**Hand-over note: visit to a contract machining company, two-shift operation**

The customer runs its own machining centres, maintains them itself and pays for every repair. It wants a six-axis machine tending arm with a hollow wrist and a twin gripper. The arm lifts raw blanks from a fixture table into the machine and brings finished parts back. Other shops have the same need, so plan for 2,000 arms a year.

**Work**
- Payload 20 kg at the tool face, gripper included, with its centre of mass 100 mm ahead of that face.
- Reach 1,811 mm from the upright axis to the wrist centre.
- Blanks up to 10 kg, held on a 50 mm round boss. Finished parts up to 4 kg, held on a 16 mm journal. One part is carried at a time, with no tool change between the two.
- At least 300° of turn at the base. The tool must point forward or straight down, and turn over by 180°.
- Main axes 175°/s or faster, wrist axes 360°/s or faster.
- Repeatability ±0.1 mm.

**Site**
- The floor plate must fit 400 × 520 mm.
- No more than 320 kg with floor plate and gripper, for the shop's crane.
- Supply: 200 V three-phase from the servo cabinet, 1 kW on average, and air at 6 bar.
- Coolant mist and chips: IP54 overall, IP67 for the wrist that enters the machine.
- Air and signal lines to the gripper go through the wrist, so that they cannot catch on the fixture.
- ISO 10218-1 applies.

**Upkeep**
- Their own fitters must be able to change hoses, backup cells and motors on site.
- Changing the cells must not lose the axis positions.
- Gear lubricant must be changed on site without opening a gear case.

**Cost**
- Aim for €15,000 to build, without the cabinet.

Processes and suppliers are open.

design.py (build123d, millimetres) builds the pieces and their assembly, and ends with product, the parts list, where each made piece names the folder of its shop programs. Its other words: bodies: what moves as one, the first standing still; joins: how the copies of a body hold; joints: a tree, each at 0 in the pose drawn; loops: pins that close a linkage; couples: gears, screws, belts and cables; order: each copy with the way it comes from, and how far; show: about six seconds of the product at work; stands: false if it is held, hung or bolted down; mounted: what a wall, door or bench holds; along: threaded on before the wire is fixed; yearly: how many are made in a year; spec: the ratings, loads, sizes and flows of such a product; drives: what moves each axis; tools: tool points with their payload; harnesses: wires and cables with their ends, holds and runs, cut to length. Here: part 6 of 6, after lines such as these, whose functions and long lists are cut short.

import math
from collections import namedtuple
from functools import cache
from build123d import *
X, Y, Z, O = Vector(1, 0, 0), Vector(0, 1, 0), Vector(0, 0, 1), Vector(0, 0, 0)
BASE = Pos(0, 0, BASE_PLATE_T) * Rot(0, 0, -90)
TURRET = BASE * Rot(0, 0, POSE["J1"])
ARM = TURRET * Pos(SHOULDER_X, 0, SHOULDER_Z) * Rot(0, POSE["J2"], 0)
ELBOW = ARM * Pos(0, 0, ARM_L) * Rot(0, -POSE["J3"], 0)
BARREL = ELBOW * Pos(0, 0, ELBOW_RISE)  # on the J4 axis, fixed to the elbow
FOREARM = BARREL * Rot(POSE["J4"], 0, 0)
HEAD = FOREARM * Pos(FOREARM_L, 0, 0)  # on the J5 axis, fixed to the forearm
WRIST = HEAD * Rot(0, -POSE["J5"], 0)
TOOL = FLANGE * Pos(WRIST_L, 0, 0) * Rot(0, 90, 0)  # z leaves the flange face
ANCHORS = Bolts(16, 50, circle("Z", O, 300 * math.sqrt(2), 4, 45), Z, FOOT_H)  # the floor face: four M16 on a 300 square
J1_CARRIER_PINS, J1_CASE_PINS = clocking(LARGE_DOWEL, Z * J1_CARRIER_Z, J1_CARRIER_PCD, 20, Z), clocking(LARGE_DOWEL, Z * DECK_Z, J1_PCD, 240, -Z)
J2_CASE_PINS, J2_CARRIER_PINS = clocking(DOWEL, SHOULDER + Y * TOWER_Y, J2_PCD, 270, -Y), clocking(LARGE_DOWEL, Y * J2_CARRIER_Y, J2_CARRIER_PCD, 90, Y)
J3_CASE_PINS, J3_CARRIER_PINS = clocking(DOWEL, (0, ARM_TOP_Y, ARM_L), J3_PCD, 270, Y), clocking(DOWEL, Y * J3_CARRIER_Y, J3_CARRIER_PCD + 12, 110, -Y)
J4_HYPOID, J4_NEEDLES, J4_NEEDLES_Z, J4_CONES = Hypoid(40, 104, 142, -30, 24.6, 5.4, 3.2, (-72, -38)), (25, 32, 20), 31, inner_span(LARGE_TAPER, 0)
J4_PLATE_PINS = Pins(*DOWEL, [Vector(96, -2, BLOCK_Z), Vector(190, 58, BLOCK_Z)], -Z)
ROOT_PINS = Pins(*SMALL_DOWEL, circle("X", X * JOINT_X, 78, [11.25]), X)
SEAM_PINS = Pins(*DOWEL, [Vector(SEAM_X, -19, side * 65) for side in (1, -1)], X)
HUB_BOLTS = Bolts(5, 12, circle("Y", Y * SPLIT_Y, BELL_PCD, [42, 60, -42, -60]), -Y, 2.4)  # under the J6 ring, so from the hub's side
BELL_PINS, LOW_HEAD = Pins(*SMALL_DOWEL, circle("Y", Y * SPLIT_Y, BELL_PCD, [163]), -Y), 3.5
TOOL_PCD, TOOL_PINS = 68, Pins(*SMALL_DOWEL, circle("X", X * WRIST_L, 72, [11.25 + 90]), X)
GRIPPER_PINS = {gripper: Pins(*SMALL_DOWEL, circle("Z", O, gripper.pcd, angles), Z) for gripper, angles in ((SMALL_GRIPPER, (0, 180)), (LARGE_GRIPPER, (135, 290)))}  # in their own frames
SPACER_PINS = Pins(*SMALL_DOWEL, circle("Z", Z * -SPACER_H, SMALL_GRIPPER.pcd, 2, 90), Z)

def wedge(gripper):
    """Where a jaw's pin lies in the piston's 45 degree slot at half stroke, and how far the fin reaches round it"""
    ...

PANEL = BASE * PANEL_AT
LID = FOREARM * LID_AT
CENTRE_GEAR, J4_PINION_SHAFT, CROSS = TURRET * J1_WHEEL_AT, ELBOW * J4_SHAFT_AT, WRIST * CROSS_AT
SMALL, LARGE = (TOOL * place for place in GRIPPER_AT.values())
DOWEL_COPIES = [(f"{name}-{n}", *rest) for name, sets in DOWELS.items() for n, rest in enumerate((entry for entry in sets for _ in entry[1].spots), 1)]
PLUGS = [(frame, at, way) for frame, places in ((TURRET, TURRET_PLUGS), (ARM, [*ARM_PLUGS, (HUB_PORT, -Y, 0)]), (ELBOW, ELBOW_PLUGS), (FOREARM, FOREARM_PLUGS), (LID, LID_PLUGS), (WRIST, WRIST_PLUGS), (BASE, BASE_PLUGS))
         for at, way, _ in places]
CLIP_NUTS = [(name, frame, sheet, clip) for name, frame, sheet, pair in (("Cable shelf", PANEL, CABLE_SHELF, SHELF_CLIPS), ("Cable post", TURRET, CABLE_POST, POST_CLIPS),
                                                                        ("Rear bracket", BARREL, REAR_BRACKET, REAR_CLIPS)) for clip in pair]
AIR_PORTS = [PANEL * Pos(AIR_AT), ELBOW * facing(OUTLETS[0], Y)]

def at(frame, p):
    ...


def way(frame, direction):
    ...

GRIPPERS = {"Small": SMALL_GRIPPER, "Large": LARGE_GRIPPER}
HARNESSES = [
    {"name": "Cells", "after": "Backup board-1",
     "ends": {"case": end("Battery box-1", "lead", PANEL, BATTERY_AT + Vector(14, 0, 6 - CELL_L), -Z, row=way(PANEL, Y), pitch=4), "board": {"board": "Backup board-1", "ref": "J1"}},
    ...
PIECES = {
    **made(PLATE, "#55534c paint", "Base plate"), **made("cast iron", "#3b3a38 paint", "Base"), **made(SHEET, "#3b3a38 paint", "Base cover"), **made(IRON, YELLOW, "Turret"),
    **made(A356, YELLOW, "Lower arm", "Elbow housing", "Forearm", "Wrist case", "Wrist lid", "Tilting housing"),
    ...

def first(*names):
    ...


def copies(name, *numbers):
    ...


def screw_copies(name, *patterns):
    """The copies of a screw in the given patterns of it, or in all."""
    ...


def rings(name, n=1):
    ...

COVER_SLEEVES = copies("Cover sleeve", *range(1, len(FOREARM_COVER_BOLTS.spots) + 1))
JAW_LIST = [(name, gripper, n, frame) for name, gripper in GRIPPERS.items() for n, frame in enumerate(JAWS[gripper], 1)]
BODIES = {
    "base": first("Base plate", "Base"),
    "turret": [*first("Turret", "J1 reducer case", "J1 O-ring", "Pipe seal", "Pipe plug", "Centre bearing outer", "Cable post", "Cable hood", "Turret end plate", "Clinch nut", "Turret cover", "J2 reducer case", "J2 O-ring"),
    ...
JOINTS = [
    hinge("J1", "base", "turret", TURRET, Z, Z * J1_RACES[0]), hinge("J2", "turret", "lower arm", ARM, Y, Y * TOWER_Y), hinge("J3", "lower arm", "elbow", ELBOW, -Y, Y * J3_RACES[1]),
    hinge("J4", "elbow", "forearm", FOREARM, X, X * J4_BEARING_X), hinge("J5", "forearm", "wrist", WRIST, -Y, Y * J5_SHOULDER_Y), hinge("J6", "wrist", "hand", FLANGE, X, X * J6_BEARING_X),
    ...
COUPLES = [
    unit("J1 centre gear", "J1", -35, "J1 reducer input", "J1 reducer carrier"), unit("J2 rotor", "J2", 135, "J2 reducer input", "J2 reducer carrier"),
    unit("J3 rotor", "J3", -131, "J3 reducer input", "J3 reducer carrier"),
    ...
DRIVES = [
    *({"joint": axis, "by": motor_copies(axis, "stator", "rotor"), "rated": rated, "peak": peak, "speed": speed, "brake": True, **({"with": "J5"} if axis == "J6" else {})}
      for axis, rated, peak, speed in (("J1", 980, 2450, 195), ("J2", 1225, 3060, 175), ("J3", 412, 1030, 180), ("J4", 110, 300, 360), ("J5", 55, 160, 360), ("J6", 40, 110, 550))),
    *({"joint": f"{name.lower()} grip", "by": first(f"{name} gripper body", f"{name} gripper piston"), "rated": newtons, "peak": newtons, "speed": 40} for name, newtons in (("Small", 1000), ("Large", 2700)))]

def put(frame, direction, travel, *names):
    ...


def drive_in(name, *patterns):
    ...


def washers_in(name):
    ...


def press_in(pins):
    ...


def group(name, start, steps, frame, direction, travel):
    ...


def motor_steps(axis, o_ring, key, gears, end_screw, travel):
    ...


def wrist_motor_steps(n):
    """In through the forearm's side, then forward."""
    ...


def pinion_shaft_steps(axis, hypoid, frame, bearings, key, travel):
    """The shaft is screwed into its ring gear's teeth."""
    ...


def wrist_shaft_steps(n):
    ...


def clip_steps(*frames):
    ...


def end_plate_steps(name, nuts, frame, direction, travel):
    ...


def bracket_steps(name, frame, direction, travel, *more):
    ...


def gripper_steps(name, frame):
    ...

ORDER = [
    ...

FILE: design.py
    *group("J1", ["Base-1"], [
        press_in(J1_CARRIER_PINS), put(BASE, Z, 20, "J1 stop"), *drive_in("J1 stop screw"),
        *group("turret", ["Turret-1"], [
            put(TURRET, -Z, 70, "Pipe seal"), press_in(J1_CASE_PINS), *drive_in("J1 dog screw"),
            *group("J1 reducer", first("J1 reducer case", "J1 reducer carrier", "J1 reducer input"), [
                put(TURRET, Z, 60, "J1 O-ring"), put(CENTRE_GEAR, X, 20, "Large key-4"), put(TURRET, Z, 50, "J1 centre wheel"), put(TURRET, Z, 20, *rings("Centre"))], TURRET, -Z, 100),
            *washers_in("J1 case"), *drive_in("J1 under screw"),
            *group("pipe", ["Cable pipe-1"], [put(BASE, Z, 160, "Pipe O-ring")], BASE, -Z, 160), *drive_in("Pipe screw")], BASE, Z, 70),
        *drive_in("J1 carrier screw"), put(BASE, -Z, 20, "Base gasket"), put(BASE, -Z, 20, "Base cover"), *drive_in("Base cover screw")], BASE, Z, 20),
    put(BASE, Z, 10, *copies("Anchor washer", 1, 2, 3, 4)), put(BASE, Z, 10, *copies("Anchor spring washer", 1, 2, 3, 4)), put(BASE, Z, ANCHORS.length + 2, *copies("Anchor bolt", 1, 2, 3, 4)),
    put(TURRET, Z, 20, *copies("Eye bolt", 1, 2)), put(TURRET, Z, 20, "Pipe plug"), *bracket_steps("Cable post", TURRET, Z, 30, put(TURRET, X, 8, *copies("Hood nut", 1, 2))), *drive_in("Bracket screw", 0),
    press_in(J2_CASE_PINS),
    *group("J2 reducer", first("J2 reducer case", "J2 reducer carrier"), [put(TURRET, Y, 40, "J2 O-ring"), put(TURRET, -Y, 10, "J2 face O-ring")], TURRET, -Y, 45), *drive_in("J2 case screw"),
    *group("lower arm", ["Lower arm-1"], [press_in(J2_CARRIER_PINS), press_in(J3_CASE_PINS)], ARM, -Y, 40), *washers_in("J2 carrier"), put(ARM, Y, 20, "Buffer"), *drive_in("Buffer screw"),
    *motor_steps("J2", "Large motor O-ring-2", "Large key-2", ["J2 reducer input"], ("Draw bolt", 0), 170), *drive_in("Turret motor screw", 1),
    *group("J3 reducer", first("J3 reducer case", "J3 reducer carrier"), [put(ARM, -Y, 30, "J3 O-ring"), put(ARM, Y, 10, "J3 face O-ring", "J3 outer O-ring")], ARM, Y, 30), *drive_in("J3 case screw"),
    *group("elbow", ["Elbow housing-1"], [
        *group("J4 spindle", ["J4 spindle-1"], [put(FOREARM, -X, 150, *rings("J4")), press_in(ROOT_PINS)], FOREARM, X, 170),
        put(BARREL, X, 30, "J4 seal cap"), *drive_in("J4 cap screw"), put(BARREL, X, 25, "J4 front seal"), put(FOREARM, -X, 140, "J4 ring shim"), put(FOREARM, -X, 140, "J4 ring gear"), *drive_in("J4 ring screw"),
        put(ELBOW, -Z, 90, *rings("J4 needle")), put(ELBOW, -Z, 65, "J4 pinion shim"),
        *pinion_shaft_steps("J4", J4_HYPOID, J4_PINION_SHAFT, [rings("J4 pinion", n) for n in (1, 2)], "Middle key-2", 125),
        put(ELBOW, -Z, 40, "J4 retainer"), *drive_in("J4 retainer screw"), put(ELBOW, -Z, 40, "J4 wheel"), put(ELBOW, -Z, 20, "J4 end washer"), *drive_in("J4 shaft screw"),
        press_in(J4_PLATE_PINS), press_in(J3_CARRIER_PINS), put(ELBOW, -Z, 20, "J4 motor plate"), *drive_in("J4 plate screw"),
        *motor_steps("J4", "J4 motor O-ring", "Middle key-1", ["J4 pinion", "Middle end washer-1"], ("Gear end screw", 0), 50), *drive_in("J4 motor screw")], ELBOW, Y, 20),
    *washers_in("J3 carrier"), *end_plate_steps("J3 end plate", (2, 3), ELBOW, Y, 20), *drive_in("Cover screw", 5),
    *motor_steps("J3", "Large motor O-ring-3", "Large key-3", ["J3 reducer input"], ("Draw bolt", 1), 120), *drive_in("J3 motor screw"),
    put(FOREARM, X, 20, "Forearm outer O-ring", "Forearm inner O-ring"), put(FOREARM, X, 20, "Forearm"), *drive_in("Forearm screw"),
    *group("J4 rear cover", ["J4 rear cover-1"], [put(BARREL, X, 15, "J4 O-ring"), put(BARREL, -X, 15, "J4 rear seal")], BARREL, -X, 25), *drive_in("J4 cover screw"),
    *bracket_steps("Rear bracket", BARREL, -X, 20), *drive_in("Rear bracket screw"), put(FOREARM, X, 300, "Guide tube"),
    *wrist_motor_steps(1), *wrist_motor_steps(2), press_in(SEAM_PINS), put(FOREARM, X, 90, "Seam gasket"),
    *group("wrist", ["Wrist case-1"], [
        put(HEAD, Y, 15, "J5 seal"), put(HEAD, -Y, 70, *rings("J5")), put(HEAD, -Y, 60, "J5 clamp ring"), *drive_in("J5 clamp screw"),
        *group("J5 hub", ["J5 hub-1"], [
            put(CROSS, Z, 20, *rings("Cross")), put(CROSS, Z, 10, "Cross shim-1"), put(CROSS, Z, 50, "Cross shaft"),
            put(CROSS, -Z, 40, "Cross shim-3"), put(CROSS, -Z, 40, "Cross spacer"), put(CROSS, -Z, 30, *rings("Cross", 2)),
            *group("tilting housing", ["Tilting housing-1"], [put(WRIST, -X, 90, "Seal plate"), *drive_in("Seal plate screw"), put(WRIST, -X, 90, "Wrist bush"),
                                                             put(WRIST, X, 60, "J6 rear seal"), press_in(BELL_PINS)], WRIST, Y, 30),
            *drive_in("Bell screw"), put(WRIST, HUB_BOLTS.way, HUB_BOLTS.length + 2, *copies("Hub screw", 1, 2, 3, 4))], HEAD, Y, 50),
        put(HEAD, -Y, 60, "J5 ring shim"), put(HEAD, -Y, 60, "J5 ring gear"), *drive_in("J5 ring screw"),
        put(HEAD, -Y, 60, "Cross shim-2"), put(HEAD, -Y, 60, "J6 ring gear"), put(HEAD, -Y, 40, "Middle end washer-2"), *drive_in("Gear end screw", 1),
        *wrist_shaft_steps(1), *wrist_shaft_steps(2), put(FOREARM, -X, 30, "Wrist retainer"), *drive_in("Wrist retainer screw"),
        put(FOREARM, -X, 30, "J5 wheel", "Wrist wheel"), put(FOREARM, -X, 15, *copies("Middle end washer", 3, 4)), *drive_in("Gear end screw", 2, 3),
        put(LID, Z, 30, "Lid gasket"), put(LID, Z, 30, "Wrist lid"), *drive_in("Lid screw"),
        *group("flange", ["J6 bearing housing-1"], [
            put(WRIST, X, 20, *rings("J6")), put(WRIST, X, 20, "J6 seal cap"), *drive_in("J6 short screw"), put(WRIST, X, 20, "J6 seal"), put(WRIST, X, 30, "Tool flange"),
            put(WRIST, -X, 20, "Mitre ring"), *drive_in("Flange screw"), press_in(TOOL_PINS)], WRIST, X, 60),
        *drive_in("J6 cap screw")], FOREARM, X, 90),
    *drive_in("Seam screw"), *(put(frame, direction, 12, f"Oil plug-{n}") for n, (frame, _, direction) in enumerate(PLUGS, 1)), put(ELBOW, Y, 12, "Sight glass"),
    *group("tool", ["Tool plate-1"], [
        put(TOOL, Z, 20, "Sensor box"), *drive_in("Tool fitting screw", 1), press_in(SPACER_PINS), put(TOOL, Z, 30, "Gripper spacer"), *map(press_in, GRIPPER_PINS.values()),
        *gripper_steps("Small", SMALL), *drive_in("Small gripper screw"), *gripper_steps("Large", LARGE), *drive_in("Large gripper screw")], TOOL, Z, 20),
    *drive_in("Tool screw"), put(TOOL, Z, 10, "Tee post"), put(TOOL, Z, 30, "Valve tee"), *drive_in("Tool fitting screw", 0),
    put(TOOL, Y, 10, *copies("Push-in fitting", 1, 2)), put(TOOL, -Y, 10, *copies("Push-in fitting", 3, 4)),
    *clip_steps(BASE, TURRET, ARM, ELBOW, BARREL, FOREARM, WRIST, TOOL),
    *motor_steps("J1", "Large motor O-ring-1", "Large key-1", ["J1 pinion", "Large end washer"], ("J1 pinion screw",), 80), put(TURRET, Z, 270, *screw_copies("Turret motor screw", 0)),
    put(BASE, -X, 40, "Earth washer-3", "Site earth washer"), *drive_in("Earth screw", 2), *drive_in("Site earth screw"),
    *group("panel", ["Connector panel-1"], [
        put(PANEL, -Z, 10, "Panel gasket"), put(PANEL, Z, 30, "Base connector"), put(PANEL, Z, 60, "Battery box"), *drive_in("Panel fitting screw"),
        put(PANEL, -Z, 10, *copies("Earth washer", 1, 2)), *drive_in("Earth screw", 0, 1),
        put(PANEL, Z, 20, "Air port-1", "Signal socket-1"), put(PANEL, -Z, 20, *copies("Panel nut", 1, 3)),
        put(PANEL, -Z, 10, *copies("Standoff", 1, 2, 3, 4)), *drive_in("Standoff screw"), put(PANEL, -Z, 40, "Backup board"), *drive_in("Board screw"),
        *bracket_steps("Cable shelf", PANEL, -Z, 60), *drive_in("Shelf screw"), *clip_steps(PANEL)], PANEL, Z, 120),
    *drive_in("Panel screw"), put(PANEL, Z, 60, *copies("Backup cell", 1, 2, 3, 4)), put(PANEL, Z, 20, "Battery lid"), put(PANEL, Z, 14, *copies("Battery lid screw", 1, 2)),
    *group("connector cover", ["Connector cover-1"], [put(ELBOW, Y, 20, "Air port-2", "Signal socket-2"), put(ELBOW, -Y, 20, *copies("Panel nut", 2, 4))], ELBOW, Y, 140), *drive_in("Bracket screw", 3),
    put(ELBOW, Y, 220, "Elbow cover"), *drive_in("Cover screw", 3, 4), put(ARM, -Y, 30, "Arm channel"), *drive_in("Channel screw"),
    put(FOREARM, -Y, 40, "Cover gasket"), *group("forearm cover", ["Forearm cover-1"], [put(FOREARM, X, 10, "Cover end seal"), put(FOREARM, -Y, 20, *COVER_SLEEVES)], FOREARM, -Y, 40), *drive_in("Forearm cover screw"),
    put(FOREARM, Z, 10, "Hatch gasket"), put(FOREARM, Z, 10, "Forearm hatch"), *drive_in("Hatch screw"),
    *end_plate_steps("Turret end plate", (1,), TURRET, Z, 270), *drive_in("Bracket screw", 1), put(TURRET, Z, 60, "Cable hood"), *drive_in("Bracket screw", 2, 4),
    put(TURRET, Y, 220, "Turret cover"), *drive_in("Cover screw", 0, 1, 2)]

# Both grippers open and shut together. The large one takes a blank from the fixture and leaves it in the machine; the tool turns over, and the small one brings a finished part back.
OPEN, SHUT = ({f"{name.lower()} grip": side * gripper.stroke / 2 for name, gripper in GRIPPERS.items()} for side in (1, -1))
SHOW = [{"move": {"J2": 50, "J3": 20, "J5": 30, **OPEN}, "seconds": 1.2}, {"move": SHUT, "seconds": 0.4},
        {"move": {"J1": 90, "J2": 40, "J3": 35, "J4": 90, "J5": 20, "J6": 90}, "seconds": 1.8}, {"move": OPEN, "seconds": 0.4},
        {"move": {"J6": -90}, "seconds": 0.7}, {"move": SHUT, "seconds": 0.4}, {"move": {"J1": 0, "J2": 0, "J3": 0, "J4": 0, "J5": 0, "J6": 0}, "seconds": 1.4}, {"move": OPEN, "seconds": 0.4}]

product = {
    "name": "Six-axis machine tending arm",
    "yearly": 2000,
    "pieces": PIECES,
    "bodies": BODIES,
    # Shaft seals, needle cups and dowels come oversize for their H8 and H7 bores; drawn at their nominal size
    "joins": [*([*first(f"{seal} seal", seat), "press"] for seal, seat in (("Pipe", "Turret"), ("J4 front", "J4 seal cap"), ("J4 rear", "J4 rear cover"), ("J5", "Wrist case"), ("J6", "J6 seal cap"),
                                                                             ("J6 rear", "Tilting housing"))),
              *([copy, f"{piece}-1", "press"] for copy, _, _, piece in DOWEL_COPIES), *([f"Hood nut-{n}", "Cable post-1", "press"] for n in (1, 2)),
              *([f"Clinch nut-{n}", f"{plate} end plate-1", "press"] for n, plate in enumerate(("Turret", "J3", "J3"), 1)),
              *([f"Clip nut-{n}", f"{name}-1", "press"] for n, (name, *_) in enumerate(CLIP_NUTS, 1)),
              [*first("J4 needle bearing outer", "Elbow housing"), "press"], [*first("Centre bearing inner", "J1 reducer input"), "press"],
              *([f"Cross bearing inner-{n}", "Cross shaft-1", "press"] for n in (1, 2)), *([f"J4 pinion bearing inner-{n}", "J4 hypoid pinion-1", "press"] for n in (1, 2)),
              *([f"Fixed bearing inner-{n}", f"J{5 + n // 3} hypoid pinion-1", "press"] for n in (1, 2, 3, 4)),
              *([f"Free bearing outer-{n}", "Wrist case-1", "press"] for n in (1, 2)), [*first("Guide tube", "Forearm"), "snap"], [*first("Cover end seal", "Forearm cover"), "glue"],
              [*first("J6 ring gear", "Cross shaft"), "press"], *([sleeve, "Forearm cover-1", "press"] for sleeve in COVER_SLEEVES),
              [*first("Wrist bush", "Seal plate"), "snap"], [*first("Pipe plug", "Turret"), "press"]],
    "joints": JOINTS,
    "couples": COUPLES,
    "loops": [{"between": [f"{name.lower()} piston", f"{name.lower()} jaw {n}"], "type": "slot", "at": at(frame, (wedge(gripper)[0], 0, wedge(gripper)[1])),
               "axis": way(frame, Y), "along": way(frame, (X - Z).normalized())} for name, gripper, n, frame in JAW_LIST],
    "drives": DRIVES,
    "tools": [{"on": "Tool flange-1", "at": at(TOOL, O), "payload_kg": 20}],
    "harnesses": HARNESSES,
    "order": ORDER,
    "show": SHOW,
    "stands": False,
    "mounted": ["Base plate-1"],
    "spec": {"grams": 288000, "volts": 200, "watts": 1000, "ip": 54, "flows": [{"of": "air", "bar": 6, "in": at(AIR_PORTS[0], Z * 14), "out": at(AIR_PORTS[1], Z * 14), "bore": 4}]},
}
